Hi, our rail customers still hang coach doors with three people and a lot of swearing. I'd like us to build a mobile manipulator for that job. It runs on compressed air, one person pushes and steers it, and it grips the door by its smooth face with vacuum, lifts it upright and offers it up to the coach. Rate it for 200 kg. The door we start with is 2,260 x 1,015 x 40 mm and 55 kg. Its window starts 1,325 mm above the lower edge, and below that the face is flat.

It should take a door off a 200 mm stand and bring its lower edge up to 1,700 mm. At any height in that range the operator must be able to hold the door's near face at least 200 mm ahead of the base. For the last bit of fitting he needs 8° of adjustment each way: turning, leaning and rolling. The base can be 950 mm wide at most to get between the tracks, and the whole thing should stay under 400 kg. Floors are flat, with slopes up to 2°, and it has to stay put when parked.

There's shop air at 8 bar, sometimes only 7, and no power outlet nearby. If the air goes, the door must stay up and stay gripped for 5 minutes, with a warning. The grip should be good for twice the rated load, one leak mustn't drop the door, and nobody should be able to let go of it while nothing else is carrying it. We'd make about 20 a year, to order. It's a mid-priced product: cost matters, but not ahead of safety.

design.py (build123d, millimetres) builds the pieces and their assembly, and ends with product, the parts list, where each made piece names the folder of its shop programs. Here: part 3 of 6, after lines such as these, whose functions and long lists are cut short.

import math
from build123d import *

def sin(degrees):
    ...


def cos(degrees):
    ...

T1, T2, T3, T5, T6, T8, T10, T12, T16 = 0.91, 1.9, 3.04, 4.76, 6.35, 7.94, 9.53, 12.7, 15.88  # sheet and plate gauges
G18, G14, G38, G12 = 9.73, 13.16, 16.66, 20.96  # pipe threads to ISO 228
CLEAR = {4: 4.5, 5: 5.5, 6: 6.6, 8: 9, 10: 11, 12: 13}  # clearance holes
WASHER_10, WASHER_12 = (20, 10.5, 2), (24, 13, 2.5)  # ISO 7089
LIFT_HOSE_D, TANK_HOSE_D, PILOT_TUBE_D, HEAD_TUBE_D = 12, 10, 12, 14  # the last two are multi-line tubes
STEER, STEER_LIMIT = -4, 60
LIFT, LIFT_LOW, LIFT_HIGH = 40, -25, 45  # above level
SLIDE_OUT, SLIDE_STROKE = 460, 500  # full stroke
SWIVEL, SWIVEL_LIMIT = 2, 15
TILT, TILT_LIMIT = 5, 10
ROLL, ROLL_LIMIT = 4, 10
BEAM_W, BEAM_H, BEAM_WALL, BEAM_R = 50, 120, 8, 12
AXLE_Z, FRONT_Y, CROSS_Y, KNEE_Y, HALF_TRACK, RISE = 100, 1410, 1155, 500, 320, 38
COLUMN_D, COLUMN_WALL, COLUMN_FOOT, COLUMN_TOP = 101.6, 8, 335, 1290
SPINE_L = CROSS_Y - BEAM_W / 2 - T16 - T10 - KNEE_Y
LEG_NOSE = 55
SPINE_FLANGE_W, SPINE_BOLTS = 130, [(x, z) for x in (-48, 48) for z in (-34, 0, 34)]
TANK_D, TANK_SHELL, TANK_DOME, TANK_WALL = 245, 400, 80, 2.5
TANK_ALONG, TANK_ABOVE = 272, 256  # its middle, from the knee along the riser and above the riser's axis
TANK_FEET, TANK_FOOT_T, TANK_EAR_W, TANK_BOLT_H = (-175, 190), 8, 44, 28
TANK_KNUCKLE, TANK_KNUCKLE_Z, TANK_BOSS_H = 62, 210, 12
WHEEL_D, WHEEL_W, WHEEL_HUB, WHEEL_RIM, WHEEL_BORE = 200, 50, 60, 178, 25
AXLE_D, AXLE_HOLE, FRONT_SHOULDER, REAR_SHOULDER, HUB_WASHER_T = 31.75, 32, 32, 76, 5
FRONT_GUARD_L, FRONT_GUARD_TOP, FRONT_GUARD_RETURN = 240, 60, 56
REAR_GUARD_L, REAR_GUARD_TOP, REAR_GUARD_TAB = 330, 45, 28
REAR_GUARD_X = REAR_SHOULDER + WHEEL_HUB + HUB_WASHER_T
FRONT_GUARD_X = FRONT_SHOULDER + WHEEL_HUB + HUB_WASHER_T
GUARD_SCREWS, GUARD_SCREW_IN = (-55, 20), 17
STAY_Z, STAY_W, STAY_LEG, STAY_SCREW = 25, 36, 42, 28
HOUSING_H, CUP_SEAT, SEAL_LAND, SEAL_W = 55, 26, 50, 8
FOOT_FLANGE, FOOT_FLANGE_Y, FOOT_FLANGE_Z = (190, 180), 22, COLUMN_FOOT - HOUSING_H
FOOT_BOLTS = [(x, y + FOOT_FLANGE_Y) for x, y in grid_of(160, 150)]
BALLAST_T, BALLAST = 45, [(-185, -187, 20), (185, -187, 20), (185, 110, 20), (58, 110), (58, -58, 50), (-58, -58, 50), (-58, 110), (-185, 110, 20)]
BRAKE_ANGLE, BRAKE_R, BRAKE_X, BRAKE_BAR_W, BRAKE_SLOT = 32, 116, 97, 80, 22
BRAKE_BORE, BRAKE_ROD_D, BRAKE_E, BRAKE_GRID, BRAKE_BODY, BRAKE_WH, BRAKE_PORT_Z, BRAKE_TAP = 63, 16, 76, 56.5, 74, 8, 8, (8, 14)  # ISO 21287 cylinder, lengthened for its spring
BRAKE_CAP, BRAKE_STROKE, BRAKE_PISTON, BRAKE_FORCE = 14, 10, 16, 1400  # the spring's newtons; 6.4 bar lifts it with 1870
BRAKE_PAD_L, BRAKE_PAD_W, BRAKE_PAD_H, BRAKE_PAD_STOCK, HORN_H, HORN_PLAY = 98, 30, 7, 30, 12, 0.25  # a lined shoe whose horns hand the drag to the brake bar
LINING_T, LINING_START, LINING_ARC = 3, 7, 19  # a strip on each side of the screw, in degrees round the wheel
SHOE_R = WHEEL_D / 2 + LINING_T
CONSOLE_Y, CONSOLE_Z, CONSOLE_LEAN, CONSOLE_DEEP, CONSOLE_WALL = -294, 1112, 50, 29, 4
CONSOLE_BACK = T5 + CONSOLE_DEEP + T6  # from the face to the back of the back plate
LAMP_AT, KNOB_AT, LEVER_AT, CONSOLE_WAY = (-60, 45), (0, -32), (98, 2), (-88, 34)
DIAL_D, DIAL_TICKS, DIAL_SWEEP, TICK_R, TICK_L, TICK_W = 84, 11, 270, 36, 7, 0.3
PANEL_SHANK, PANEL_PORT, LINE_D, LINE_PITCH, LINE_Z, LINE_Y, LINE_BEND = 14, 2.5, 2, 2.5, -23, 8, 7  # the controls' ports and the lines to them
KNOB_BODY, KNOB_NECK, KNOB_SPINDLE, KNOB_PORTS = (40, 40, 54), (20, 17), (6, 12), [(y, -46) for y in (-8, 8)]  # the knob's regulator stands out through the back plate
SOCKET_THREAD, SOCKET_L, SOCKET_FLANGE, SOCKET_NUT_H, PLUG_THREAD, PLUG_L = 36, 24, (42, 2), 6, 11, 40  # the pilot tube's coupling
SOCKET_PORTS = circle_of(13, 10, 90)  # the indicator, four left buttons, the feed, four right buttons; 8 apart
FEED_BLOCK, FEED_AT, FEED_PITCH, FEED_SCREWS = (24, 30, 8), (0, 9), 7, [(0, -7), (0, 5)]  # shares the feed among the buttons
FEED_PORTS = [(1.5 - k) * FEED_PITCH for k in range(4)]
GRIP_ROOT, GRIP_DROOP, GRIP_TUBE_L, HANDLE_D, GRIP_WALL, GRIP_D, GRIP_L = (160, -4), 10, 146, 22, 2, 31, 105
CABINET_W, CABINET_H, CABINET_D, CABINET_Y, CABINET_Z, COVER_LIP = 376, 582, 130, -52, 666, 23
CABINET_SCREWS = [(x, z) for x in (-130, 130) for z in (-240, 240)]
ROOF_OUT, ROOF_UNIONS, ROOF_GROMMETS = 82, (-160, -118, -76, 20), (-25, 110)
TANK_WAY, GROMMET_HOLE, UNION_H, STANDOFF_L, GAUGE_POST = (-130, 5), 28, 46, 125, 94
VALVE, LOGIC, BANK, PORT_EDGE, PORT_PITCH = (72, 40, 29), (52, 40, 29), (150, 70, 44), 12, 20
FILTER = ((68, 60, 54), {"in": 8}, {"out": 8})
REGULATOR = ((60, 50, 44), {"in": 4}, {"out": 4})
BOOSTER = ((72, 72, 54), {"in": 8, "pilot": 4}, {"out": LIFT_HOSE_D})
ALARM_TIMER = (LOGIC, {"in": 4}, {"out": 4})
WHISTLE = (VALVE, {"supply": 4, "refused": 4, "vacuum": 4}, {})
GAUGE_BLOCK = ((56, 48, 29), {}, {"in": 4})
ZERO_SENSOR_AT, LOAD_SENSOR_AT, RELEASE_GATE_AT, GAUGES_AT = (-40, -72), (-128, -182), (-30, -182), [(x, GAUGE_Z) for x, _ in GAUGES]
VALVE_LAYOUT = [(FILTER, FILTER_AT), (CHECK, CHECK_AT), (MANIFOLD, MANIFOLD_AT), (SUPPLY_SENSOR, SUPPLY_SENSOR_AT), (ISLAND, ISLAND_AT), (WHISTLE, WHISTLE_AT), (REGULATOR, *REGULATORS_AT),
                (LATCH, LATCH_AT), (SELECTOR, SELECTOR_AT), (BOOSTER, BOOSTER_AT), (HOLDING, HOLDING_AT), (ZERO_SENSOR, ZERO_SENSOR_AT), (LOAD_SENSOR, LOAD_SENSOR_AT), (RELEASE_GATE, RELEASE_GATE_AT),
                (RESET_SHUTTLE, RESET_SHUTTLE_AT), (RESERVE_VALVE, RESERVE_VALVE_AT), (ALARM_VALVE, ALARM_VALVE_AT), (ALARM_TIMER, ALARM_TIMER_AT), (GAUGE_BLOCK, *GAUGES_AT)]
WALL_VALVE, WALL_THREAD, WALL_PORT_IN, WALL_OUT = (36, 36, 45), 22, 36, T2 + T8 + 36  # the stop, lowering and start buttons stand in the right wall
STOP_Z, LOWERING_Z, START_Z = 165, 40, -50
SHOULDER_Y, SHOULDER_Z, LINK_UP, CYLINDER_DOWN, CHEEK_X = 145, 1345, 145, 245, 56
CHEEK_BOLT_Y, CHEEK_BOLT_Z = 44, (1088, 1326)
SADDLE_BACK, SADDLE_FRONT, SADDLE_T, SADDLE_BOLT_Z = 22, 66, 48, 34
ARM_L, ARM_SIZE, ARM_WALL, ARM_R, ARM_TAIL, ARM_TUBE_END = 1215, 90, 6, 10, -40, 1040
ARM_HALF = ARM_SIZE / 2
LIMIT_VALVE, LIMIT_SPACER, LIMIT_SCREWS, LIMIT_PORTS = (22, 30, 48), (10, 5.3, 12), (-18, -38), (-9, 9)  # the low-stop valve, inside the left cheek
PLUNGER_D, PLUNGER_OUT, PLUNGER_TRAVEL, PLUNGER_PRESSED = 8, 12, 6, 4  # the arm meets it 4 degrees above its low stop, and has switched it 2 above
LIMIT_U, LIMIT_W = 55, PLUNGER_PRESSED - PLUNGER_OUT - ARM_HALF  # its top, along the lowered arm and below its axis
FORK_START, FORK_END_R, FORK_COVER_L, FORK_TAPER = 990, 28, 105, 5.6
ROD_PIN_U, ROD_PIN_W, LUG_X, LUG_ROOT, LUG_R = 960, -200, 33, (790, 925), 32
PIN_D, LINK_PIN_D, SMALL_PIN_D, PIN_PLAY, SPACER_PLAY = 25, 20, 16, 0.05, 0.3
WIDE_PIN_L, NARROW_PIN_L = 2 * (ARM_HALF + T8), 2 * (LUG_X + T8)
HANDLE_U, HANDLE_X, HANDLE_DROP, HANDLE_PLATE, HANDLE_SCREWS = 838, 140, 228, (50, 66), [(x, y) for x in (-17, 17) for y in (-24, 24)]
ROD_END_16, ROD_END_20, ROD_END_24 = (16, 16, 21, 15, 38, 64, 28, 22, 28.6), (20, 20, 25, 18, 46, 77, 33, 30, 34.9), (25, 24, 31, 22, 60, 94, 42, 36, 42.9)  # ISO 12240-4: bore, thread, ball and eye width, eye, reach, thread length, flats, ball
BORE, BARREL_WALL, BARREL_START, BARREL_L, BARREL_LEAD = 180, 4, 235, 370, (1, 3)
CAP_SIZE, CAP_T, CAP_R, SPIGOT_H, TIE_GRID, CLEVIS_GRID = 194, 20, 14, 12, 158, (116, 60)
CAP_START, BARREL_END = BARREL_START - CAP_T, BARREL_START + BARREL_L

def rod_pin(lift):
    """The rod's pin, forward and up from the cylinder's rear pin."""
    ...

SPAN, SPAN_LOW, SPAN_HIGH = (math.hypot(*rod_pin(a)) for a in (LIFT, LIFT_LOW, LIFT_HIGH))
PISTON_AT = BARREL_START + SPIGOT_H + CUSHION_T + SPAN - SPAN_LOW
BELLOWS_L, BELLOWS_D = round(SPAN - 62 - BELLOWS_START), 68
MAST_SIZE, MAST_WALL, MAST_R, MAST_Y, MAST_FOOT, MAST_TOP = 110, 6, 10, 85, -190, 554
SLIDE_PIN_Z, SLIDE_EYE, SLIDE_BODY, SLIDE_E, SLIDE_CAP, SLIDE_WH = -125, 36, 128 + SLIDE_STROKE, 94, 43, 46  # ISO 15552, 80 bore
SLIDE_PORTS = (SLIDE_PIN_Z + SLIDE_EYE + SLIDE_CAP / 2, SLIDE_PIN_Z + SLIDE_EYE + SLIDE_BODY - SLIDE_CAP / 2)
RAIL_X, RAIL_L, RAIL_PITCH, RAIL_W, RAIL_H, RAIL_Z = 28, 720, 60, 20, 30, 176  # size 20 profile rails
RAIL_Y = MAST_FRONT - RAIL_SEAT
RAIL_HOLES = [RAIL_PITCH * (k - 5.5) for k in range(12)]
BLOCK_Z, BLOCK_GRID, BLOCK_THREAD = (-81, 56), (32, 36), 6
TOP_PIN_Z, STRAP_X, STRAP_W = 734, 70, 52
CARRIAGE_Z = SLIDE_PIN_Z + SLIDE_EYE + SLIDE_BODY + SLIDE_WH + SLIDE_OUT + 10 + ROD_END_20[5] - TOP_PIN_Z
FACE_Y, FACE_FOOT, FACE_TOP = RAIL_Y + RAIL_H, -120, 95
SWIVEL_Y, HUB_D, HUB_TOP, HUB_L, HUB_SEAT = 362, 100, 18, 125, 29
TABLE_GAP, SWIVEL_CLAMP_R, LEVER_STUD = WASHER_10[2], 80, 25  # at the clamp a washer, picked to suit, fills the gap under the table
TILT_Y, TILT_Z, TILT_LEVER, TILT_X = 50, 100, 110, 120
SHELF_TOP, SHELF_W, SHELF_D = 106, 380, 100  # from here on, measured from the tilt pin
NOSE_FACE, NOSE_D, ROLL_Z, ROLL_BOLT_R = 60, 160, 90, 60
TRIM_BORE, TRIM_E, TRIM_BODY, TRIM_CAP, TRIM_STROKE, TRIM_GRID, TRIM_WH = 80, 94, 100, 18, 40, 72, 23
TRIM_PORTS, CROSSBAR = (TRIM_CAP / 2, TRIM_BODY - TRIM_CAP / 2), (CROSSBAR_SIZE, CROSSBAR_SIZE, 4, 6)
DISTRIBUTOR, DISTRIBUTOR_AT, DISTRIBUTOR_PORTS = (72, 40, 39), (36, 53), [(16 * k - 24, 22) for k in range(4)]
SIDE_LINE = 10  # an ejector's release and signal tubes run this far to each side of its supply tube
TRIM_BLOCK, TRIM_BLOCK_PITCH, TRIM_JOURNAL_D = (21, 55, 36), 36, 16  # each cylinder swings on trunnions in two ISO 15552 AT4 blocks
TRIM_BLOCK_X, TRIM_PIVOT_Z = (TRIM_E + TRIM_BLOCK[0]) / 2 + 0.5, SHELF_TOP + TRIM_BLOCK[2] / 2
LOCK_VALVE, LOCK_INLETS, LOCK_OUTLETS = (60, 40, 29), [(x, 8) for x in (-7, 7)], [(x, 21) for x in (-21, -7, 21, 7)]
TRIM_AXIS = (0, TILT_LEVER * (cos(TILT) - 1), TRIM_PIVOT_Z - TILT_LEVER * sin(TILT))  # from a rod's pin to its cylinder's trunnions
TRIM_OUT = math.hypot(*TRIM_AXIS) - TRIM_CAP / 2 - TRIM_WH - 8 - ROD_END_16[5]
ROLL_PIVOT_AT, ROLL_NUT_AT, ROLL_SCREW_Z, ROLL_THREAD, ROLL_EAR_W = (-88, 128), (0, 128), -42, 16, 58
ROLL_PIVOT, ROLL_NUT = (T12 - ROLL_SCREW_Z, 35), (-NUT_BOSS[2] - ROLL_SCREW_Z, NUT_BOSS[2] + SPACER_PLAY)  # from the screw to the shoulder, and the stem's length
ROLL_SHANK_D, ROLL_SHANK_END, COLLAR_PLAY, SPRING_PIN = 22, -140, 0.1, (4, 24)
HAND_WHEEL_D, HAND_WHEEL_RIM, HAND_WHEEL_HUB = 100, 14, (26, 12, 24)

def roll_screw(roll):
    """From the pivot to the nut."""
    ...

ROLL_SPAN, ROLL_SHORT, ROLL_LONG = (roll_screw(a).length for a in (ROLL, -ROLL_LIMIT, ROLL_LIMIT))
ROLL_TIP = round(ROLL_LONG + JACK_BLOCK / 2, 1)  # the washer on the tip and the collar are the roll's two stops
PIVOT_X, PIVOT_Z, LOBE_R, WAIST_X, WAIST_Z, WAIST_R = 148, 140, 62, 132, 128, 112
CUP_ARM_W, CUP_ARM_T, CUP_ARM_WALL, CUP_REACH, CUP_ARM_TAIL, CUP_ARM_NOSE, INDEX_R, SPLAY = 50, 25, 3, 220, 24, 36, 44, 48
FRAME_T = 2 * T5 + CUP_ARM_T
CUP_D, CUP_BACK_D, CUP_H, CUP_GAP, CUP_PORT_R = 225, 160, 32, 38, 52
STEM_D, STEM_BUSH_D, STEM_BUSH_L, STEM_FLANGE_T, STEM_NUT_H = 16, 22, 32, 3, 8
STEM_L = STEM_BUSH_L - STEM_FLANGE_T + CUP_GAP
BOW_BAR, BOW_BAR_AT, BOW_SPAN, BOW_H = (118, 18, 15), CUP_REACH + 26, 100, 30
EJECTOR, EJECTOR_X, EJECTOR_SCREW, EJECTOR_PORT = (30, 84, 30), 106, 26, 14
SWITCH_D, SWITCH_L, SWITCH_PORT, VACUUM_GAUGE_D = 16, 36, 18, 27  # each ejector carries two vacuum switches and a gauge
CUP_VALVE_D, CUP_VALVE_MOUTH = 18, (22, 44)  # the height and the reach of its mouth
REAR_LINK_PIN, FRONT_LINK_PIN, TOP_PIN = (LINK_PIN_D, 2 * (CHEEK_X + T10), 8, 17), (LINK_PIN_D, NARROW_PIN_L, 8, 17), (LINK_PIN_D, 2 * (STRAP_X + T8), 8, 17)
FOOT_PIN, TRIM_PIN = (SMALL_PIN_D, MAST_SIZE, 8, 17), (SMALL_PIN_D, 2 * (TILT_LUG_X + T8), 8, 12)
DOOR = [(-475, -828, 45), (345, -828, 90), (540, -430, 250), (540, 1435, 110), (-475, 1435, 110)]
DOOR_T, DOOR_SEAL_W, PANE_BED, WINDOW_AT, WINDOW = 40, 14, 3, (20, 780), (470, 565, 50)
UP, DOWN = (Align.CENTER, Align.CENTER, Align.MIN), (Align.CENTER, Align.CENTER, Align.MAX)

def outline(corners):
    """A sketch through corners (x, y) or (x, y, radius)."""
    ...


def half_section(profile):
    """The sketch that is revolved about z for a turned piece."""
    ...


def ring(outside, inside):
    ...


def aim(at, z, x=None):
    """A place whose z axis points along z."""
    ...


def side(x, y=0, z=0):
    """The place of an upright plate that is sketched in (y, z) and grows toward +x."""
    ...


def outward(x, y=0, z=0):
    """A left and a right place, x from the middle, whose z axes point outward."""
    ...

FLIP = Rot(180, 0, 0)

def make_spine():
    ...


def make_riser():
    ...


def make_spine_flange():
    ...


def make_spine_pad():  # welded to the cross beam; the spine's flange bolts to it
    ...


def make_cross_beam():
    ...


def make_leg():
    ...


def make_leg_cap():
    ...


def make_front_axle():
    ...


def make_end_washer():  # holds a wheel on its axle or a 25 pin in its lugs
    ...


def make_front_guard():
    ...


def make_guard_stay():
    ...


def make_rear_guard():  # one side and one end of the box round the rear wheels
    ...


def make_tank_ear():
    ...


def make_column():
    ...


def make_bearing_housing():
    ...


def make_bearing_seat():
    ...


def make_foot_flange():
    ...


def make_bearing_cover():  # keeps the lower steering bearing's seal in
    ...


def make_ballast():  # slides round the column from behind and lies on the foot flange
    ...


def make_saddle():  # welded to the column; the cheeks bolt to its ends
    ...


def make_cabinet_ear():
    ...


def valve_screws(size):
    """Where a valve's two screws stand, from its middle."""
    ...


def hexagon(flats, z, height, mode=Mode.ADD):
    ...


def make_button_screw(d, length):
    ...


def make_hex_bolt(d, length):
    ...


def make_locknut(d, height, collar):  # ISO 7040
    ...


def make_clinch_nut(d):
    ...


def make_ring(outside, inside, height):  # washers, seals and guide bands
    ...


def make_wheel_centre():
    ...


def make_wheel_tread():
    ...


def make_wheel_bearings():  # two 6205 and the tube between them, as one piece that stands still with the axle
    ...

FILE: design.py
def make_tank():  # along z, its feet toward -y
    with BuildPart() as tank:
        with Locations(*[(-(T12 + TANK_FOOT_T) / 2, BEAM_H / 2 + 10 - TANK_ABOVE, z) for z in TANK_FEET]):
            Box(TANK_FOOT_T, 75, TANK_EAR_W + 6, align=(Align.CENTER, Align.MIN, Align.CENTER))
        with Locations(*TANK_BOSSES):
            Cylinder(15, 20, align=DOWN)
        for inset, mode in ((0, Mode.ADD), (TANK_WALL, Mode.SUBTRACT)):
            r, end = TANK_D / 2 - inset, TANK_SHELL / 2 + TANK_DOME - inset
            revolve(Plane.XZ * outline([(0, -end), (45, -end, 150), (r, 24 - end, TANK_KNUCKLE - inset), (r, end - 24, TANK_KNUCKLE - inset), (45, end, 150), (0, end)]), Axis.Z, mode=mode)
        for z in (-TANK_SHELL / 2, TANK_SHELL / 2):  # girth welds
            revolve(half_section([(TANK_D / 2 - 1, z - 5), (TANK_D / 2 + 0.5, z - 1), (TANK_D / 2 + 0.5, z + 1), (TANK_D / 2 - 1, z + 5)]), Axis.Z)
        with Locations(*TANK_BOSSES):
            Hole(G12 / 2, 25)
        with Locations(*[side(0, BEAM_H / 2 + TANK_BOLT_H - TANK_ABOVE, z) for z in TANK_FEET]):
            Hole(CLEAR[10] / 2)
    return tank.part


TANK_BOSSES = [Pos(0, 0, TANK_SHELL / 2 + TANK_DOME + TANK_BOSS_H)] + [  # air; then the relief valve, facing the column, and the drain at the lowest point
    Pos(0, TANK_KNUCKLE - TANK_D / 2, z) * Rot(turn, 0, 0) * Pos(0, 0, TANK_KNUCKLE + TANK_BOSS_H) for z, turn in ((TANK_KNUCKLE_Z, RISE), (-TANK_KNUCKLE_Z, 90 + RISE))]


def make_grip():
    with BuildPart() as grip:
        Cylinder(GRIP_D / 2, GRIP_L, align=UP)
        fillet(grip.edges().sort_by(Axis.Z)[-1], 4)
        Hole(HANDLE_D / 2 - 0.4, GRIP_L - 3)  # stretched onto its tube
    return grip.part


def make_bow_handle():
    with BuildPart() as bow:
        with BuildLine(Plane.XZ):
            FilletPolyline((-BOW_SPAN / 2, 0), (-BOW_SPAN / 2, BOW_H), (BOW_SPAN / 2, BOW_H), (BOW_SPAN / 2, 0), radius=12)
        with BuildSketch():
            with Locations((-BOW_SPAN / 2, 0)):
                Circle(6)
        sweep()
        with GridLocations(BOW_SPAN, 0, 2, 1):
            Hole(5 / 2, 12)
    return bow.part


def make_clamping_lever():
    with BuildPart() as lever:
        revolve(half_section([(0, -LEVER_STUD), (5, -LEVER_STUD), (5, 0), (8, 0), (8, 8), (11, 8), (10, 31, 1.5), (0, 31)]), Axis.Z)
        extrude(Plane.XZ * outline([(4, 17), (78, 38, 3), (78, 47, 3), (4, 29)]), 6, both=True)
    return lever.part


def make_hand_wheel():
    outside, bore, length = HAND_WHEEL_HUB
    rim_r = (HAND_WHEEL_D - HAND_WHEEL_RIM) / 2
    with BuildPart() as wheel:
        Cylinder(outside / 2, length, align=UP)
        with Locations((0, 0, length - 3)):
            Cylinder(rim_r, 5)
            Torus(rim_r, HAND_WHEEL_RIM / 2)
        Hole(bore / 2)
        with Locations(side(0, 0, length / 3)):
            Hole(SPRING_PIN[0] / 2, outside)
    return wheel.part


def make_grommet(hole, t):
    r = hole / 2
    with BuildPart() as grommet:
        revolve(half_section([(r - 3, -t - 3), (r + 1.5, -t - 3, 1), (r + 1.5, -t), (r, -t), (r, 0), (r + 2.5, 0), (r + 2.5, 3, 1), (r - 3, 3)]), Axis.Z)
    return grommet.part


def make_bellows():
    folds = 24
    step = (BELLOWS_L - 34) / folds / 2
    wave = [(BELLOWS_D / 2 - 5 * (k % 2 == 0), 16 + k * step) for k in range(2 * folds + 1)]
    outer = [(29.5, 0), (29.5, 14), *wave, (18.1, BELLOWS_L - 12), (18.1, BELLOWS_L)]
    with BuildPart() as bellows:
        revolve(half_section(outer + [(r - 1.5, z) for r, z in reversed(outer)]), Axis.Z)
    return bellows.part


# ======== Bought: cylinders and guides
def make_brake_cylinder():  # its front face lies on z = 0, the rod points to -z
    with BuildPart() as body:
        with BuildSketch():
            RectangleRounded(BRAKE_E, BRAKE_E, 10)
        extrude(amount=BRAKE_CAP + 4)
        Cylinder(BRAKE_BORE / 2 + 4, BRAKE_BODY, align=UP)
        chamfer(body.edges().sort_by(Axis.Z)[-1], 3)
        with Locations((0, 0, BRAKE_CAP)):
            Cylinder(BRAKE_BORE / 2, BRAKE_STROKE + BRAKE_PISTON, align=UP, mode=Mode.SUBTRACT)
        Hole(BRAKE_ROD_D / 2 + 0.05, BRAKE_CAP + 1)
        with GridLocations(BRAKE_GRID, BRAKE_GRID, 2, 2):
            Hole(BRAKE_TAP[0] / 2, BRAKE_TAP[1])
        with Locations(side(BRAKE_E / 2, 0, BRAKE_PORT_Z)):  # air enters on the rod's side and lifts the piston against its spring
            Hole(G18 / 2, 7)
            Hole(2, 14)
        with Locations((BRAKE_E / 2 - 12, 0, BRAKE_PORT_Z)):
            Cylinder(1.5, 7, align=UP, mode=Mode.SUBTRACT)
        with Locations((0, 0, BRAKE_BODY)):
            Hole(BRAKE_BORE / 2 - 8, 3)  # sunk end cover
    return body.part


def make_brake_rod():
    with BuildPart() as rod:
        with Locations((0, 0, BRAKE_CAP + BRAKE_STROKE)):
            Cylinder(BRAKE_BORE / 2 - 0.05, BRAKE_PISTON, align=UP)
            Cylinder(BRAKE_ROD_D / 2, BRAKE_WH + BRAKE_CAP + BRAKE_STROKE, align=DOWN)
        with Locations((0, 0, -BRAKE_WH)):
            Hole(10 / 2, 16)
    return rod.part


def make_brake_lining():  # as bonded, about the wheel's axis
    with BuildPart() as lining:
        with BuildSketch(Plane.XZ), Locations((SHOE_R - LINING_T / 2, 0)):
            Rectangle(LINING_T, BRAKE_PAD_W)
        revolve(axis=Axis.Z, revolution_arc=LINING_ARC)
    return lining.part


def make_slide_cylinder():  # from its rear eye; the ports face -y
    top = SLIDE_EYE + SLIDE_BODY
    with BuildPart() as body:
        with BuildSketch(Plane.XY.offset(SLIDE_EYE), Plane.XY.offset(top - SLIDE_CAP)):
            RectangleRounded(SLIDE_E, SLIDE_E, 9)
        extrude(amount=SLIDE_CAP)
        with BuildSketch(Plane.XY.offset(SLIDE_EYE)):
            RectangleRounded(SLIDE_E - 3, SLIDE_E - 3, 11)
        extrude(amount=SLIDE_BODY)
        extrude(Plane.YZ * outline([(-17, SLIDE_EYE), (-17, -17, 16), (17, -17, 16), (17, SLIDE_EYE)]), 25, both=True)
        with Locations((0, 0, top)):
            Cylinder(45 / 2, 34, align=UP)
            Hole(12.6, SLIDE_CAP + 1)
        with Locations((0, 0, SLIDE_EYE + SLIDE_CAP)):
            Cylinder(40, SLIDE_BODY - 2 * SLIDE_CAP, align=UP, mode=Mode.SUBTRACT)
        with Locations(side(0)):
            Hole(SMALL_PIN_D / 2)
        with Locations(*[aim((0, -SLIDE_E / 2, z - SLIDE_PIN_Z), (0, 1, 0)) for z in SLIDE_PORTS]):
            Hole(G38 / 2, 10)
    return body.part


def make_slide_rod():  # from the rod's shoulder
    back = SLIDE_CAP - SLIDE_BODY - SLIDE_WH
    front = -SLIDE_WH - SLIDE_CAP - SLIDE_STROKE
    with BuildPart() as rod:
        revolve(half_section([(0, back), (39.9, back), (39.9, front), (12.5, front), (12.5, 0), (10, 0), (10, 40, 1), (0, 40)]), Axis.Z)
    return rod.part

def make_trim_cylinder():  # its front face lies on z = 0, the rod points to -z; the ports face +y
    with BuildPart() as body:
        with BuildSketch(Plane.XY, Plane.XY.offset(TRIM_BODY - TRIM_CAP)):
            RectangleRounded(TRIM_E, TRIM_E, 10)
        extrude(amount=TRIM_CAP)
        Cylinder(TRIM_BORE / 2 + 3, TRIM_BODY, align=UP)
        Cylinder(28, TRIM_BODY + 26, align=UP)
        with GridLocations(TRIM_GRID, TRIM_GRID, 2, 2):
            Cylinder(5, TRIM_BODY + 12, align=UP)  # tie rods
            with Locations((0, 0, TRIM_BODY)):
                Cylinder(7.5, 8, align=UP)
        with Locations(side(0, 0, TRIM_CAP / 2)):
            Cylinder((TRIM_JOURNAL_D - PIN_PLAY) / 2, TRIM_E + 2 * TRIM_JOURNAL_D)  # trunnions
        with Locations((0, 0, TRIM_CAP)):
            Cylinder(TRIM_BORE / 2, TRIM_BODY - 2 * TRIM_CAP, align=UP, mode=Mode.SUBTRACT)
        Hole(10.05, TRIM_CAP + 1)
        with Locations(*[aim((0, TRIM_E / 2, z), (0, 1, 0)) for z in TRIM_PORTS]):
            Hole(G18 / 2, 7)
    return body.part


def make_trim_rod():  # from the rod's shoulder
    back = TRIM_WH + TRIM_BODY - TRIM_CAP
    front = TRIM_WH + TRIM_CAP + TRIM_STROKE
    with BuildPart() as rod:
        revolve(half_section([(0, -32), (8, -32, 1), (8, 0), (10, 0), (10, front), (39.9, front), (39.9, back), (0, back)]), Axis.Z)
    return rod.part


def make_trim_block():  # its bush is drawn as one with it
    with BuildPart() as block:
        Box(*TRIM_BLOCK, align=UP)
        chamfer(block.edges().filter_by(Axis.Z), 2)
        with Locations(side(0, 0, TRIM_BLOCK[2] / 2)):
            Hole(TRIM_JOURNAL_D / 2)
        with GridLocations(0, TRIM_BLOCK_PITCH, 1, 2):
            Hole(CLEAR[8] / 2)
    return block.part


def rail_section(play):
    flank = RAIL_W / 2 + play
    half = [(flank, -play), (flank, 8), (flank - 2.7, 10), (flank - 2.7, 12), (flank, 14), (flank, 17.5 + play)]
    return Plane.XZ * outline(half + [(-x, z) for x, z in reversed(half)])


def make_rail():  # along y
    with BuildPart() as rail:
        extrude(rail_section(0), RAIL_L / 2, both=True)
        with Locations(*[(0, y, 17.5) for y in RAIL_HOLES]):
            CounterBoreHole(3, 9.5 / 2, 8.5)
    return rail.part


def make_rail_block():
    with BuildPart() as block:
        with Locations((0, 0, 4.6)):
            Box(44, 50.5, RAIL_H - 4.6, align=UP)
            Box(42, 77.5, RAIL_H - 5.6, align=UP)
        extrude(rail_section(0.03), 40, both=True, mode=Mode.SUBTRACT)
        with Locations((0, 0, RAIL_H)), GridLocations(*BLOCK_GRID, 2, 2):
            Hole(5 / 2, BLOCK_THREAD)
    return block.part


# ======== Bought: air and vacuum equipment
def make_elbow(thread, tube):  # screws into -z; the tube leaves toward +x
    high, reach = elbow_size(tube)
    with BuildPart() as elbow:
        Cylinder(thread / 2, 6, align=DOWN)
        hexagon(round(thread + 2.5), 0, 5)
        Cylinder(tube / 2 + 2.5, high + tube / 2 + 4, align=UP)
        with Locations(side(0, 0, high)):
            Cylinder(tube / 2 + 3, reach, align=UP)
        with Locations(side(reach, 0, high)):
            Hole(tube / 2, 12)
            Hole(tube / 2 - 1.5, reach)
        with Locations((0, 0, high + tube / 2 - 0.5)):
            Cylinder(tube / 2 - 1, 2 * high + 6, align=DOWN, mode=Mode.SUBTRACT)
    return elbow.part


def elbow_size(tube):
    """The height and the reach of a push-in elbow's mouth."""
    return tube + 7, tube + 16


def make_throttle(thread, tube):  # a banjo flow control: its hexagon and needle are on top, so a socket tightens it
    high, reach = throttle_size(tube)
    top = high + tube / 2 + 4
    with BuildPart() as throttle:
        Cylinder(thread / 2, 6, align=DOWN)
        Cylinder(thread / 2 + 2.5, top, align=UP)
        hexagon(round(thread + 2.5), top, 6)
        Cylinder(2.5, top + 10, align=UP)
        with Locations(side(0, 0, high)):
            Cylinder(tube / 2 + 3, reach, align=UP)
        with Locations(side(reach, 0, high)):
            Hole(tube / 2, 12)
            Hole(tube / 2 - 1.5, reach)
        with Locations((0, 0, high + tube / 2)):
            Cylinder(tube / 2 - 1, top + 6, align=DOWN, mode=Mode.SUBTRACT)
    return throttle.part


def throttle_size(tube):
    """The height and the reach of a flow control's mouth."""
    return tube + 10, tube + 18


def make_bulkhead_union(tube):  # M20 x 1.5 through the sheet at z = 0, a push-in mouth at each end
    with BuildPart() as union:
        revolve(half_section([(0, -20), (10, -20, 1), (10, UNION_H - 4), (8, UNION_H - 4), (8, UNION_H), (0, UNION_H)]), Axis.Z)
        hexagon(24, 0, 8)
        Hole(tube / 2)
    return union.part


def make_screw_in(thread, d, height):  # silencer, relief valve or drain cock
    with BuildPart() as part:
        Cylinder(thread / 2, 10, align=DOWN)
        hexagon(24, 0, 7)
        Cylinder(d / 2, height, align=UP)
        fillet(part.edges().sort_by(Axis.Z)[-1], d / 5)
    return part.part


def valve_ports(valve, middle=(0, 0)):
    """The push-in ports on a valve's front by name: x, y, z and tube. The upper row runs from the left, the lower from the right."""
    (width, height, top), *rows = valve
    return {name: (middle[0] + s * (PORT_EDGE + k * PORT_PITCH - width / 2), middle[1] + s * height / 4, top, tube) for s, row in zip((1, -1), rows) for k, (name, tube) in enumerate(row.items())}


def push_in_port(tube):
    """A collar and its mouth at the current locations."""
    Cylinder(tube / 2 + 2.5, 4, align=UP)
    Hole(tube / 2, 12)


def make_valve(valve):
    size = valve[0]
    with BuildPart() as block:
        with BuildSketch():
            RectangleRounded(*size[:2], 3)
        extrude(amount=size[2])
        with Locations(*valve_screws(size)):
            Hole(CLEAR[5] / 2)
        for x, y, z, tube in valve_ports(valve).values():
            with Locations((x, y, z)):
                push_in_port(tube)
    return block.part


def make_booster():
    _, height, top = BOOSTER[0]
    with BuildPart() as booster:
        add(make_valve(BOOSTER))
        with Locations(aim((0, height / 2, top / 2), (0, 1, 0))):
            Cone(25, 16, 20, align=UP)
    return booster.part


def make_whistle():
    with BuildPart() as whistle:
        add(make_valve(WHISTLE))
        with Locations(aim((0, -VALVE[1] / 2, VALVE[2] / 2), (0, -1, 0))):
            Cylinder(10, 28, align=UP)
            Cylinder(7, 28, align=UP, mode=Mode.SUBTRACT)
    return whistle.part


def make_alarm_timer():
    with BuildPart() as timer:
        add(make_valve(ALARM_TIMER))
        with Locations(aim((0, -LOGIC[1] / 2, LOGIC[2] / 2), (0, -1, 0))):
            Cylinder(12, 28, align=UP)  # air chamber and setting dial
    return timer.part


def regulator(valve, bowl):
    _, height, top = valve[0]
    with BuildPart() as body:
        add(make_valve(valve))
        with Locations(aim((0, height / 2, top / 2), (0, 1, 0))):
            Cylinder(17, 50, align=UP)  # setting knob
        if bowl:
            with Locations(aim((0, -height / 2, top / 2), (0, -1, 0))):
                Cylinder(22, bowl, align=UP)
                Cylinder(4, bowl + 10, align=UP)  # drain
    return body.part


def make_filter_regulator():
    return regulator(FILTER, 75)


def make_balance_regulator():
    return regulator(REGULATOR, 0)


def make_gauge_block():
    with BuildPart() as block:
        add(make_valve(GAUGE_BLOCK))
        Cylinder(10, GAUGE_POST, align=UP)
        with Locations((0, 0, GAUGE_POST)):
            Hole(G18 / 2, 14)
    return block.part


def make_wall_valve(ports):  # it lies under z = 0, behind the wall; its ports face -x
    with BuildPart() as valve:
        Box(*WALL_VALVE, align=DOWN)
        Hole(WALL_THREAD / 2, 14)
        for aside, tube in ports.values():
            with Locations(aim((-WALL_VALVE[0] / 2, aside, -WALL_PORT_IN), (-1, 0, 0))):
                push_in_port(tube)
    return valve.part


def make_low_stop_valve():  # its top lies on z = 0; its ports face -z
    with BuildPart() as valve:
        Box(*LIMIT_VALVE, align=DOWN)
        Hole(PLUNGER_D / 2 + 0.05, 6)
        with Locations((0, 0, -5)):
            Cylinder(PLUNGER_D / 2 + 2, PLUNGER_TRAVEL + 2, align=DOWN, mode=Mode.SUBTRACT)
        with Locations(*[side(0, 0, w) for w in LIMIT_SCREWS]):
            Hole(CLEAR[5] / 2)
        with Locations(*[Pos(0, u, -LIMIT_VALVE[2]) * FLIP for u in LIMIT_PORTS]):
            push_in_port(4)
    return valve.part


def make_low_stop_plunger():
    r = PLUNGER_D / 2
    with BuildPart() as plunger:
        revolve(Plane.XZ * outline([(0, -7), (r + 1.95, -7), (r + 1.95, -5), (r, -5), (r, PLUNGER_OUT, 3), (0, PLUNGER_OUT)]), Axis.Z)
    return plunger.part


def make_wall_button(head, height):  # it screws through the wall into its valve; collar and head are drawn as one
    with BuildPart() as button:
        with Locations((0, 0, height)):
            Cylinder(head / 2, height / 2, align=DOWN)
        fillet(button.edges().sort_by(Axis.Z)[-1], height / 5)
        Cylinder(9, height / 2, align=UP)
        Cylinder(15, 11, align=UP)
        Cylinder(WALL_THREAD / 2, 13, align=DOWN)
    return button.part


def make_gauge(d):
    with BuildPart() as gauge:
        Cylinder(G18 / 2, 10, align=DOWN)
        Box(14, 14, 8, align=UP)
        revolve(half_section([(0, 8), (d / 2, 8, 2), (d / 2, 35, 0.5), (d / 2 - 3, 35), (d / 2 - 3, 31), (1.5, 31), (1.5, 33), (0, 33)]), Axis.Z)
        extrude(Pos(0, 0, 32) * Rot(0, 0, -50) * outline([(-2.5, -5), (2.5, -5), (0, d / 2 - 8)]), 1)  # pointer
    return gauge.part


def make_dial(d):
    with BuildPart() as dial:
        Cylinder(d / 2 - 3, 1, align=UP)
        Hole(1.5)
        with Locations((0, 0, 1)), PolarLocations(d / 2 - 6, 11, start_angle=-45, angular_range=270, endpoint=True):
            Box(3, 0.6, 0.6, mode=Mode.SUBTRACT)
    return dial.part


def panel_shank(thread, ports):
    """A control's threaded shank, with the ports for its lines in the end."""
    Cylinder(thread / 2, PANEL_SHANK, align=DOWN)
    with Locations((0, 0, -PANEL_SHANK)), GridLocations(0, 2 * PANEL_PORT, 1, ports):
        Hole(LINE_D / 2, 6)


def make_panel_valve(thread, d, height, ports):  # push button or indicator that screws into the console's face; button and body are drawn as one
    with BuildPart() as valve:
        Cylinder(d / 2, height / 2, align=UP)
        Cylinder(d / 2 - 2, height, align=UP)
        fillet(valve.edges().sort_by(Axis.Z)[-1], height / 3)
        panel_shank(thread, ports)
    return valve.part


def make_trim_regulator():  # its body lies under z = 0, behind the console's face
    with BuildPart() as body:
        with BuildSketch():
            RectangleRounded(*KNOB_BODY[:2], 4)
        extrude(amount=-KNOB_BODY[2])
        Cylinder(KNOB_NECK[0] / 2, KNOB_NECK[1], align=UP)
        Cylinder(KNOB_SPINDLE[0] / 2, KNOB_NECK[1] + KNOB_SPINDLE[1], align=UP)
        with Locations(*[side(-KNOB_BODY[0] / 2, y, z) for y, z in KNOB_PORTS]):
            Hole(4 / 2, 12)
    return body.part


def make_trim_knob():  # its skirt covers the regulator's panel nut
    with BuildPart() as knob:
        with BuildSketch(Plane.XY.offset(13)) as star:
            Circle(27)
            with PolarLocations(32, 6):
                Circle(9, mode=Mode.SUBTRACT)
            fillet(star.vertices(), 3)
        extrude(amount=18)
        extrude(ring(41, 37), 13)
        extrude(Pos(0, 0, 5) * Rot(0, 0, 60) * outline([(-4, 19), (4, 19), (0, TICK_R, 0.6)]), 3)  # pointer
        Hole(KNOB_SPINDLE[0] / 2, 23)
    return knob.part


def make_console_socket():
    with BuildPart() as socket:
        Cylinder(SOCKET_FLANGE[0] / 2, SOCKET_FLANGE[1], align=UP)
        Cylinder(SOCKET_THREAD / 2, SOCKET_L, align=DOWN)
        with Locations(*SOCKET_PORTS):
            Hole(LINE_D / 2, 6)
            Hole(0.6)
    return socket.part


def make_console_plug():  # its coupling nut is drawn as one with it
    r = SOCKET_FLANGE[0] / 2
    with BuildPart() as plug:
        revolve(half_section([(0, 0), (r, 0, 1), (r, PLUG_THREAD + 4, 1), (r - 3, PLUG_THREAD + 4), (r - 3, PLUG_L - 16), (9, PLUG_L - 4), (9, PLUG_L), (0, PLUG_L)]), Axis.Z)
        Hole(SOCKET_THREAD / 2, PLUG_THREAD)
        with Locations(*SOCKET_PORTS):
            Hole(0.6, PLUG_L - 17)
        with Locations((0, 0, PLUG_L - 18)):
            Cone(r - 5, PILOT_TUBE_D / 2, 12, align=UP, mode=Mode.SUBTRACT)  # the lines fan out here
        with Locations((0, 0, PLUG_L)):
            Hole(PILOT_TUBE_D / 2, 9)
    return plug.part


def make_feed_block():  # the inlet faces +y, and four outlets each side
    width, length, height = FEED_BLOCK
    with BuildPart() as block:
        Box(*FEED_BLOCK, align=UP)
        with Locations(*FEED_SCREWS):
            Hole(CLEAR[4] / 2)
        with Locations(*[place for y in FEED_PORTS for place in outward(width / 2, y, height / 2)], aim((0, length / 2, height / 2), (0, 1, 0))):
            Hole(LINE_D / 2, 6)
    return block.part


def make_lever_valve():  # the parking brake: it stays on or off, so both hands are free to push; lever and valve are drawn as one
    with BuildPart() as valve:
        Box(44, 24, 18, align=DOWN)
        extrude(outline([(-8, 0), (8, 0), (10, -34, 8), (95, -48, 4), (94, -62, 4), (-8, -52, 14)]), -12)
        with GridLocations(32, 0, 2, 1):
            Hole(5 / 2, 10)
        with Locations(aim((-22, -6, -9), (-1, 0, 0))):
            push_in_port(4)  # inlet
        with Locations(*[aim((x, 12, -9), (0, 1, 0)) for x in (-5, 5)]):
            Hole(3, 8)  # an outlet for each brake
    return valve.part


def make_head_distributor():  # it lies on z = 0 and takes the conduit from -z; eight tubes leave toward +y
    with BuildPart() as block:
        Box(*DISTRIBUTOR, align=DOWN)
        Cylinder(16, DISTRIBUTOR[2] + 12, align=DOWN)
        with Locations((0, 0, -DISTRIBUTOR[2])):
            Cylinder(12.6, 12, align=DOWN, mode=Mode.SUBTRACT)
        with Locations(*valve_screws(DISTRIBUTOR)):
            Hole(CLEAR[5] / 2)
        with Locations(*[aim((x, DISTRIBUTOR[1] / 2, -z), (0, 1, 0)) for x, z in DISTRIBUTOR_PORTS]):
            Cylinder(5, 8, align=UP)
            Cylinder(3, 8, align=UP, mode=Mode.SUBTRACT)
        with Locations(*[aim((x, DISTRIBUTOR[1] / 2, s * SIDE_LINE - z), (0, 1, 0)) for x, z in DISTRIBUTOR_PORTS[2:] for s in (-1, 1)]):
            Cylinder(3.5, 8, align=UP)
            Cylinder(2, 8, align=UP, mode=Mode.SUBTRACT)
    return block.part


def make_lock_valve():  # it stands on z = 0; its ports face +y
    with BuildPart() as block:
        Box(*LOCK_VALVE, align=UP)
        with Locations(*valve_screws(LOCK_VALVE)):
            Hole(CLEAR[5] / 2)
        with Locations(*[aim((x, LOCK_VALVE[1] / 2, z), (0, 1, 0)) for x, z in LOCK_INLETS + LOCK_OUTLETS]):
            Cylinder(5.5, 4, align=UP)
            Hole(3, 8)
    return block.part


EJECTOR_TAPS = [aim((x * EJECTOR[0] / 2, y * EJECTOR[1] / 2, EJECTOR[2] / 2), (x, y, 0), (0, 0, 1)) for x, y in ((0, 1), (0, -1), (1, 0))]  # for the two switches and the gauge


def make_ejector():
    with BuildPart() as ejector:
        Box(*EJECTOR, align=UP)
        with GridLocations(0, 2 * EJECTOR_SCREW, 1, 2):
            Hole(CLEAR[5] / 2)
        for x, y, tube in ((0, 0, 6), (0, -EJECTOR_PORT, 8), (0, EJECTOR_PORT, 8), (-SIDE_LINE, 0, 4), (SIDE_LINE, 0, 4)):  # supply, two cups, release, a second mouth of the supply
            with Locations((x, y, EJECTOR[2])):
                Cylinder(tube / 2 + 2, 10, align=UP)
                Hole(tube / 2, 10)
        with Locations(*EJECTOR_TAPS):
            Hole(G18 / 2, 10.5)
    return ejector.part


def make_vacuum_switch():  # screws into -z; one port in its end, one toward +x
    with BuildPart() as switch:
        Cylinder(G18 / 2, 6, align=DOWN)
        hexagon(SWITCH_D + 1, 0, 6)
        Cylinder(SWITCH_D / 2, SWITCH_L, align=UP)
        with Locations(Pos(0, 0, SWITCH_L), side(SWITCH_D / 2 - 2, 0, SWITCH_PORT)):
            push_in_port(4)
    return switch.part


def make_cup_valve():  # screws into -z; the tube leaves toward +x
    high, reach = CUP_VALVE_MOUTH
    with BuildPart() as valve:
        Cylinder(G14 / 2, 6, align=DOWN)
        hexagon(17, 0, 6)
        Cylinder(8, high + CUP_VALVE_D / 2 + 1, align=UP)
        with Locations(side(0, 0, high)):
            Cylinder(7, reach, align=UP)
        with Locations(side(10, 0, high)):
            Cylinder(CUP_VALVE_D / 2, reach - 18, align=UP)
        with Locations(side(reach, 0, high)):
            Hole(8 / 2, 12)
            Hole(2.5, reach)
        with Locations((0, 0, high + 4)):
            Cylinder(3, high + 10, align=DOWN, mode=Mode.SUBTRACT)
    return valve.part


def make_cup_back():  # its back lies on z = 0, the lip toward +z
    with BuildPart() as back:
        revolve(half_section([(0, 0), (CUP_BACK_D / 2, 0, 1), (CUP_BACK_D / 2, 9), (18, 9), (18, 23), (0, 23)]), Axis.Z)
        Hole(STEM_D / 2, 20)
        with Locations((CUP_PORT_R, 0)):
            Hole(G14 / 2)
    return back.part


def make_cup_lip():
    back, lip = CUP_BACK_D / 2, CUP_D / 2
    with BuildPart() as rubber:
        revolve(Plane.XZ * outline([(back - 6, -4, 1.5), (back + 9, -4, 4), (back + 9, 12, 4), (lip, CUP_H - 3), (lip, CUP_H), (lip - 9, CUP_H), (back - 8, 15), (back - 8, 9), (back, 9), (back, 0), (back - 6, 0)]), Axis.Z)
    return rubber.part


# ======== The load
def window_outline(inset=0):
    with BuildSketch() as window:
        with Locations(WINDOW_AT):
            RectangleRounded(WINDOW[0] - 2 * inset, WINDOW[1] - 2 * inset, WINDOW[2] - inset)
    return window.sketch


def make_door():
    with BuildPart() as door:
        with BuildSketch():
            add(outline(DOOR))
            offset(amount=-DOOR_SEAL_W)
        extrude(amount=-DOOR_T)
        extrude(window_outline(), -DOOR_T, mode=Mode.SUBTRACT)
    return door.part


def make_door_seal():  # the rubber edge round the leaf
    with BuildPart() as seal:
        extrude(outline(DOOR), -DOOR_T)
        fillet(seal.edges().group_by(Axis.Z)[-1], 10)
        with BuildSketch():
            add(outline(DOOR))
            offset(amount=-DOOR_SEAL_W)
        extrude(amount=-DOOR_T, mode=Mode.SUBTRACT)
    return seal.part


def make_door_pane():
    with BuildPart() as pane:
        extrude(Plane.XY.offset(-3) * window_outline(PANE_BED), -10)
    return pane.part


def make_door_gasket():
    with BuildPart() as gasket:
        extrude(window_outline(), -16)
        extrude(window_outline(PANE_BED + 6), -16, mode=Mode.SUBTRACT)
        extrude(Plane.XY.offset(-3.5) * window_outline(PANE_BED + 0.6), -9, mode=Mode.SUBTRACT)  # the pane squeezes this channel open
    return gasket.part


FORWARD, REARWARD = aim((0, 0, 0), (0, 1, 0), (-1, 0, 0)), aim((0, 0, 0), (0, -1, 0))  # z level, y up
RISER = aim((0, KNEE_Y, AXLE_Z), (0, -cos(RISE), sin(RISE)))
TANK = RISER * Pos(0, TANK_ABOVE, TANK_ALONG)
CABINET = Pos(0, CABINET_Y, CABINET_Z) * REARWARD
PANEL = CABINET * Pos(0, 0, T2 + T8)
ROOF = Pos(0, CABINET_Y - ROOF_OUT, CABINET_Z + CABINET_H / 2)
STEERING = Rot(0, 0, STEER)
BRAKE = STEERING * aim((0, -BRAKE_R * cos(BRAKE_ANGLE), AXLE_Z + BRAKE_R * sin(BRAKE_ANGLE)), (0, -cos(BRAKE_ANGLE), sin(BRAKE_ANGLE)))
DESK = STEERING * aim((0, CONSOLE_Y, CONSOLE_Z), (0, -sin(CONSOLE_LEAN), cos(CONSOLE_LEAN)))
ARM = Pos(0, SHOULDER_Y, SHOULDER_Z) * Rot(LIFT, 0, 0)
LINK = Pos(0, 0, LINK_UP) * ARM
RAM = aim((0, SHOULDER_Y, SHOULDER_Z - CYLINDER_DOWN), (0, *rod_pin(LIFT)), (-1, 0, 0))
TIP = Pos(0, SHOULDER_Y + ARM_L * cos(LIFT), SHOULDER_Z + ARM_L * sin(LIFT))
MAST = TIP * Pos(0, MAST_Y, 0)
CARRIAGE = TIP * Pos(0, 0, CARRIAGE_Z)
HUB_AT = CARRIAGE * Pos(0, SWIVEL_Y, HUB_TOP)
HEAD = CARRIAGE * Pos(0, SWIVEL_Y, 0) * Rot(0, 0, SWIVEL)
TILTED = HEAD * Pos(0, TILT_Y, TILT_Z) * Rot(TILT, 0, 0)
NOSE = TILTED * Pos(0, NOSE_FACE, ROLL_Z) * FORWARD
FRAME = NOSE * Rot(0, 0, ROLL)
JACK = NOSE * Pos(*ROLL_NUT_AT, ROLL_SCREW_Z) * aim(-roll_screw(ROLL), (0, 0, 1), tuple(roll_screw(ROLL)))  # on the roll screw's pivot, x toward the nut
LOW_STOP = Pos(LIMIT_SPACER[2] + LIMIT_VALVE[0] / 2 - CHEEK_X, SHOULDER_Y, SHOULDER_Z) * Rot(LIFT_LOW, 0, 0) * Pos(0, LIMIT_U, LIMIT_W)
LIP_Z = T12 + T5 + CUP_ARM_T + CUP_GAP + CUP_H

placed = {}  # each copy's body and place


def fit(name, body, part, *places):
    """Copies of a piece, on one body or on a list of bodies."""
    for k, place in enumerate(places):
        placed[f"{name}-{k + 1}"] = (body if isinstance(body, str) else body[k], place)
    return [place * part for place in places]


def each(frames, *places):
    return [frame * place for frame in (frames if isinstance(frames, list) else [frames]) for place in places]


def spots(points, z=0, turn=Location()):
    return [Pos(x, y, z) * turn for x, y in points]


def point(frame, *xyz):
    return [round(v, 4) for v in (frame * Pos(*(xyz or (0, 0, 0)))).position]


def way(frame, *xyz):
    return [round(v, 6) for v in ((frame * Pos(*xyz)).position - frame.position).normalized()]


if __name__ == "__main__":
    legs = [Pos(s * HALF_TRACK, FRONT_Y, AXLE_Z) for s in (-1, 1)]
    spine_bolts = each(Pos(0, KNEE_Y + SPINE_L, AXLE_Z) * REARWARD, *spots(SPINE_BOLTS))
    rear_axle = STEERING * Pos(0, 0, AXLE_Z)
    wheels = each(legs, *outward(FRONT_SHOULDER + WHEEL_HUB / 2)) + each(rear_axle, *outward(REAR_SHOULDER + WHEEL_HUB / 2))
    wheel_bodies, axle_bodies = [f"wheel {k}" for k in range(1, 7)], ["base"] * 4 + ["steering"] * 2
    stays = each(legs, *[aim((s * BEAM_W / 2, -FRONT_GUARD_L / 2, STAY_Z), (s, 0, 0), (0, -1, 0)) for s in (-1, 1)])
    rear_guards = each(rear_axle, *[aim((s * (REAR_GUARD_X + T3), 0, 0), (-s, 0, 0), (0, -s, 0)) for s in (-1, 1)])
    housings = [Pos(0, 0, COLUMN_FOOT) * FLIP, Pos(0, 0, COLUMN_TOP)]
    big_bearings = each(housings, Pos(0, 0, CUP_SEAT)) + each(HUB_AT, Pos(0, 0, -HUB_SEAT), Pos(0, 0, HUB_SEAT - HUB_L) * FLIP)
    brake_bodies = ["left brake", "right brake"]
    brakes = each(BRAKE, Pos(-BRAKE_X, 0, T8), Pos(BRAKE_X, 0, T8) * Rot(0, 0, 180))
    brake_pads = each(brakes, Pos(0, 0, -BRAKE_WH - WASHER_10[2]))
    grip_tubes = each(DESK, *[aim((s * GRIP_ROOT[0], GRIP_ROOT[1], -CONSOLE_BACK - HANDLE_D / 2), (s * cos(GRIP_DROOP), -sin(GRIP_DROOP), 0), (0, 0, 1)) for s in (-1, 1)])
    gauges = each(PANEL, *spots(GAUGES_AT, GAUGE_POST))
    stop_at, lowering_at, start_at = [CABINET * aim((CABINET_W / 2 - T2, z, WALL_OUT), (1, 0, 0), (0, 0, -1)) for z in (STOP_Z, LOWERING_Z, START_Z)]
    console_socket = DESK * Pos(*CONSOLE_WAY, T6 - CONSOLE_BACK)
    feed_block = DESK * Pos(*FEED_AT, T6 - CONSOLE_BACK)
    flanges = outward(CHEEK_X, SHOULDER_Y, SHOULDER_Z) + outward(CHEEK_X, SHOULDER_Y, SHOULDER_Z - CYLINDER_DOWN)
    trunnion_bodies = ["arm", "arm", "barrel", "barrel"]
    handle_plates = each(ARM, *outward(ARM_HALF, HANDLE_U))
    fork_lid, fork_cover = [ARM * Rot(0, turn, 0) * Pos(0, ARM_TUBE_END, ARM_HALF - T5) * Rot(-FORK_TAPER, 0, 0) for turn in (0, 180)]
    link_ends = [LINK * aim((0, 0, 0), (0, -1, 0), (0, 0, 1)), LINK * aim((0, ARM_L, 0), (0, 1, 0), (0, 0, 1)), CARRIAGE * Pos(0, MAST_Y, TOP_PIN_Z) * Rot(0, 0, 90)]
    rear_cap, front_cap, piston = RAM * Pos(0, 0, BARREL_START), RAM * Pos(0, 0, BARREL_END) * FLIP, RAM * Pos(0, 0, PISTON_AT)
    gland, ram_eye = RAM * Pos(0, 0, BARREL_END + CAP_T), RAM * Pos(0, 0, SPAN) * Rot(0, 0, 90)
    rails = each(TIP, *[Pos(s * RAIL_X, RAIL_Y, RAIL_Z) * FORWARD for s in (-1, 1)])
    carriage_face = CARRIAGE * Pos(0, FACE_Y, 0) * FORWARD
    shelf = TILTED * Pos(0, -TILT_LEVER, SHELF_TOP)
    trim_bodies, trim_rod_bodies = ["left trim cylinder", "right trim cylinder"], ["left trim rod", "right trim rod"]
    trim_pivots = each(TILTED, *[aim((s * TILT_X, -TILT_LEVER, TRIM_PIVOT_Z), TRIM_AXIS) for s in (-1, 1)])
    trims = each(trim_pivots, Pos(0, 0, -TRIM_CAP / 2))
    trim_rods = each(trims, Pos(0, 0, -TRIM_WH - TRIM_OUT))
    trim_eyes = each(trim_rods, Pos(0, 0, -8 - ROD_END_16[5]))
    pivots = [TIP, HEAD * Pos(0, TILT_Y, TILT_Z)]
    big_ends = each(wheels, Pos(0, 0, WHEEL_HUB / 2)) + each(pivots, *outward(WIDE_PIN_L / 2)) + each(ARM, *outward(NARROW_PIN_L / 2, ROD_PIN_U, ROD_PIN_W))
    big_end_bodies = ["arm", "arm", "swivel", "swivel", "arm", "arm"]
    roll_nut, roll_shaft = JACK * Pos(ROLL_SPAN, 0, 0), JACK * side(0)
    small_ends = (each(LINK, *outward(REAR_LINK_PIN[1] / 2)) + each(TIP, *outward(NARROW_PIN_L / 2, 0, LINK_UP)) + each(MAST, *outward(MAST_SIZE / 2, 0, SLIDE_PIN_Z))
                  + each(CARRIAGE, *outward(TOP_PIN[1] / 2, MAST_Y, TOP_PIN_Z)) + each(trim_eyes, *outward(TRIM_PIN[1] / 2))
                  + [JACK * Pos(0, 0, sum(ROLL_PIVOT)), roll_nut * Pos(0, 0, sum(ROLL_NUT)), roll_shaft * Pos(0, 0, ROLL_TIP)])
    small_end_bodies = ["base"] * 2 + ["mast"] * 4 + ["carriage"] * 2 + ["swivel"] * 4 + ["roll pivot", "roll nut", "roll screw"]
    cup_arms = each(FRAME, *[aim((s * PIVOT_X, t * PIVOT_Z, T12 + FRAME_T / 2), (s * sin(a), t * cos(a), 0), (t * cos(a), -s * sin(a), 0)) for t, a in ((1, SPLAY), (-1, 0)) for s in (1, -1)])
    arm_bolts = each(cup_arms, *[Pos(0, 0, along) * FORWARD for along in (0, INDEX_R)])
    stems = each(cup_arms, aim((0, STEM_BUSH_L - STEM_FLANGE_T - CUP_ARM_T / 2, CUP_REACH), (0, -1, 0)))
    cups = [stem * Pos(0, 0, STEM_L) * Rot(0, 0, turn) for stem, turn in zip(stems, (180, 0, 0, 180))]
    bow_bars = each(cup_arms, Pos(0, (CUP_ARM_T + BOW_BAR[2]) / 2, BOW_BAR_AT) * FORWARD)
    ejectors = each(FRAME, *[Rot(0, 0, turn) * Pos(EJECTOR_X, 0, T12) * FLIP for turn in (0, 180)])
    distributor = HEAD * side(-ARM_HALF - T8, *DISTRIBUTOR_AT)
    door = FRAME * Pos(0, 0, LIP_Z) * Rot(0, 180, 0)
    valve_screw_places = lambda height: each(PANEL, *[Pos(x + u, y + v, height) for valve, *middles in VALVE_LAYOUT if valve[0][2] == height for x, y in middles for u, v in valve_screws(valve[0])])

    assembly = Compound(children=[
        *fit("Column", "base", make_column(), Pos(0, 0, COLUMN_FOOT)),  # Column
        *fit("Bearing housing", "base", make_bearing_housing(), *housings),  # Bearing housing
        *fit("Bearing seat", "base", make_bearing_seat(), *housings),  # Bearing seat
        *fit("Foot flange", "base", make_foot_flange(), Pos(0, 0, FOOT_FLANGE_Z)),  # Foot flange
        *fit("Bearing cover", "base", make_bearing_cover(), Pos(0, 0, FOOT_FLANGE_Z - T6)),  # Bearing cover
        *fit("Ballast", "base", make_ballast(), Pos(0, 0, FOOT_FLANGE_Z + T6)),  # Ballast
        *fit("Foot bolt", "base", make_hex_bolt(8, 70), *spots(FOOT_BOLTS, FOOT_FLANGE_Z + T6 + BALLAST_T)),  # Foot bolt
        *fit("Foot nut", "base", make_locknut(8, 6.8, 2.4), *spots(FOOT_BOLTS, FOOT_FLANGE_Z - T6, FLIP)),  # Foot nut
        *fit("Riser", "base", make_riser(), RISER),  # Riser
        *fit("Spine", "base", make_spine(), Pos(0, KNEE_Y, AXLE_Z) * FORWARD),  # Spine
        *fit("Spine flange", "base", make_spine_flange(), Pos(0, KNEE_Y + SPINE_L, AXLE_Z) * FORWARD),  # Spine flange
        *fit("Saddle", "base", make_saddle(), *[Pos(0, 0, z - SADDLE_BOLT_Z) for z in CHEEK_BOLT_Z]),  # Saddle
        *fit("Cabinet ear", "base", make_cabinet_ear(), *[Pos(0, 0, CABINET_Z + z) * Rot(0, 180 * (x < 0), 0) * Pos(0, 0, -T16 / 2) for x, z in CABINET_SCREWS]),  # Cabinet ear
        *fit("Tank ear", "base", make_tank_ear(), *[RISER * aim((-T12 / 2, BEAM_H / 2, TANK_ALONG + z), (1, 0, 0), (0, 0, -1)) for z in TANK_FEET]),  # Tank ear
        *fit("Cross beam", "base", make_cross_beam(), side(0, CROSS_Y, AXLE_Z)),  # Cross beam
        *fit("Spine pad", "base", make_spine_pad(), Pos(0, CROSS_Y - BEAM_W / 2, AXLE_Z) * REARWARD),  # Spine pad
        *fit("Leg", "base", make_leg(), *[aim((s * HALF_TRACK, CROSS_Y, AXLE_Z), (0, 1, 0), (-s, 0, 0)) for s in (-1, 1)]),  # Leg
        *fit("Leg cap", "base", make_leg_cap(), *each(legs, Pos(0, LEG_NOSE, 0) * FORWARD)),  # Leg cap
        *fit("Front axle", "base", make_front_axle(), *each(legs, side(0))),  # Front axle
        *fit("Spine bolt", "base", make_hex_bolt(10, 25), *each(spine_bolts, Pos(0, 0, WASHER_10[2]))),  # Spine bolt

        *fit("Spine washer", "base", make_ring(*WASHER_10), *spine_bolts),  # Spine washer
        *fit("Wheel centre", wheel_bodies, make_wheel_centre(), *wheels),  # Wheel centre
        *fit("Wheel tread", wheel_bodies, make_wheel_tread(), *wheels),  # Wheel tread
        *fit("Wheel bearings", axle_bodies, make_wheel_bearings(), *wheels),  # Wheel bearings
        *fit("End washer", axle_bodies + big_end_bodies, make_end_washer(), *big_ends),  # End washer
        *fit("Axle screw", axle_bodies, make_button_screw(10, 25), *each(big_ends[:6], Pos(0, 0, HUB_WASHER_T + T3))),  # Axle screw
        *fit("Front guard", "base", make_front_guard(), *each(legs, *[aim((s * (FRONT_GUARD_X + T3), 0, 0), (-s, 0, 0), (0, -s, 0)) for s in (-1, 1)])),  # Front guard
        *fit("Guard stay", "base", make_guard_stay(), *stays),  # Guard stay
        *fit("Stay screw", "base", make_button_screw(6, 10), *each(stays, Pos(STAY_SCREW, 0, T3), side(T3, 0, STAY_SCREW + 3))),  # Stay screw
        *fit("Clinch nut M6", "base", make_clinch_nut(6), *each(stays, side(-T3, 0, STAY_SCREW + 3) * FLIP)),  # Clinch nut M6
        *fit("Rear guard", "steering", make_rear_guard(), *rear_guards),  # Rear guard
        *fit("Guard screw", "steering", make_button_screw(5, 8), *each(rear_guards, *[side(REAR_GUARD_L / 2, y, 2 * (REAR_GUARD_X + T3) - GUARD_SCREW_IN) for y in GUARD_SCREWS])),  # Guard screw
        *fit("Clinch nut M5", "steering", make_clinch_nut(5), *each(rear_guards, *[side(2 * T3 - REAR_GUARD_L / 2, y, GUARD_SCREW_IN) for y in GUARD_SCREWS])),  # Clinch nut M5
        *fit("Tank", "base", make_tank(), TANK),  # Tank
        *fit("Tank bolt", "base", make_hex_bolt(10, 20), *[RISER * aim((-T12 / 2 - TANK_FOOT_T, BEAM_H / 2 + TANK_BOLT_H, TANK_ALONG + z), (-1, 0, 0)) for z in TANK_FEET]),  # Tank bolt
        *fit("Tank elbow", "base", make_elbow(G12, TANK_HOSE_D), TANK * TANK_BOSSES[0] * Rot(0, 0, 180)),  # Tank elbow
        *fit("Relief valve", "base", make_screw_in(G12, 20, 50), TANK * TANK_BOSSES[1]),  # Relief valve
        *fit("Drain cock", "base", make_screw_in(G12, 14, 20), TANK * TANK_BOSSES[2]),  # Drain cock
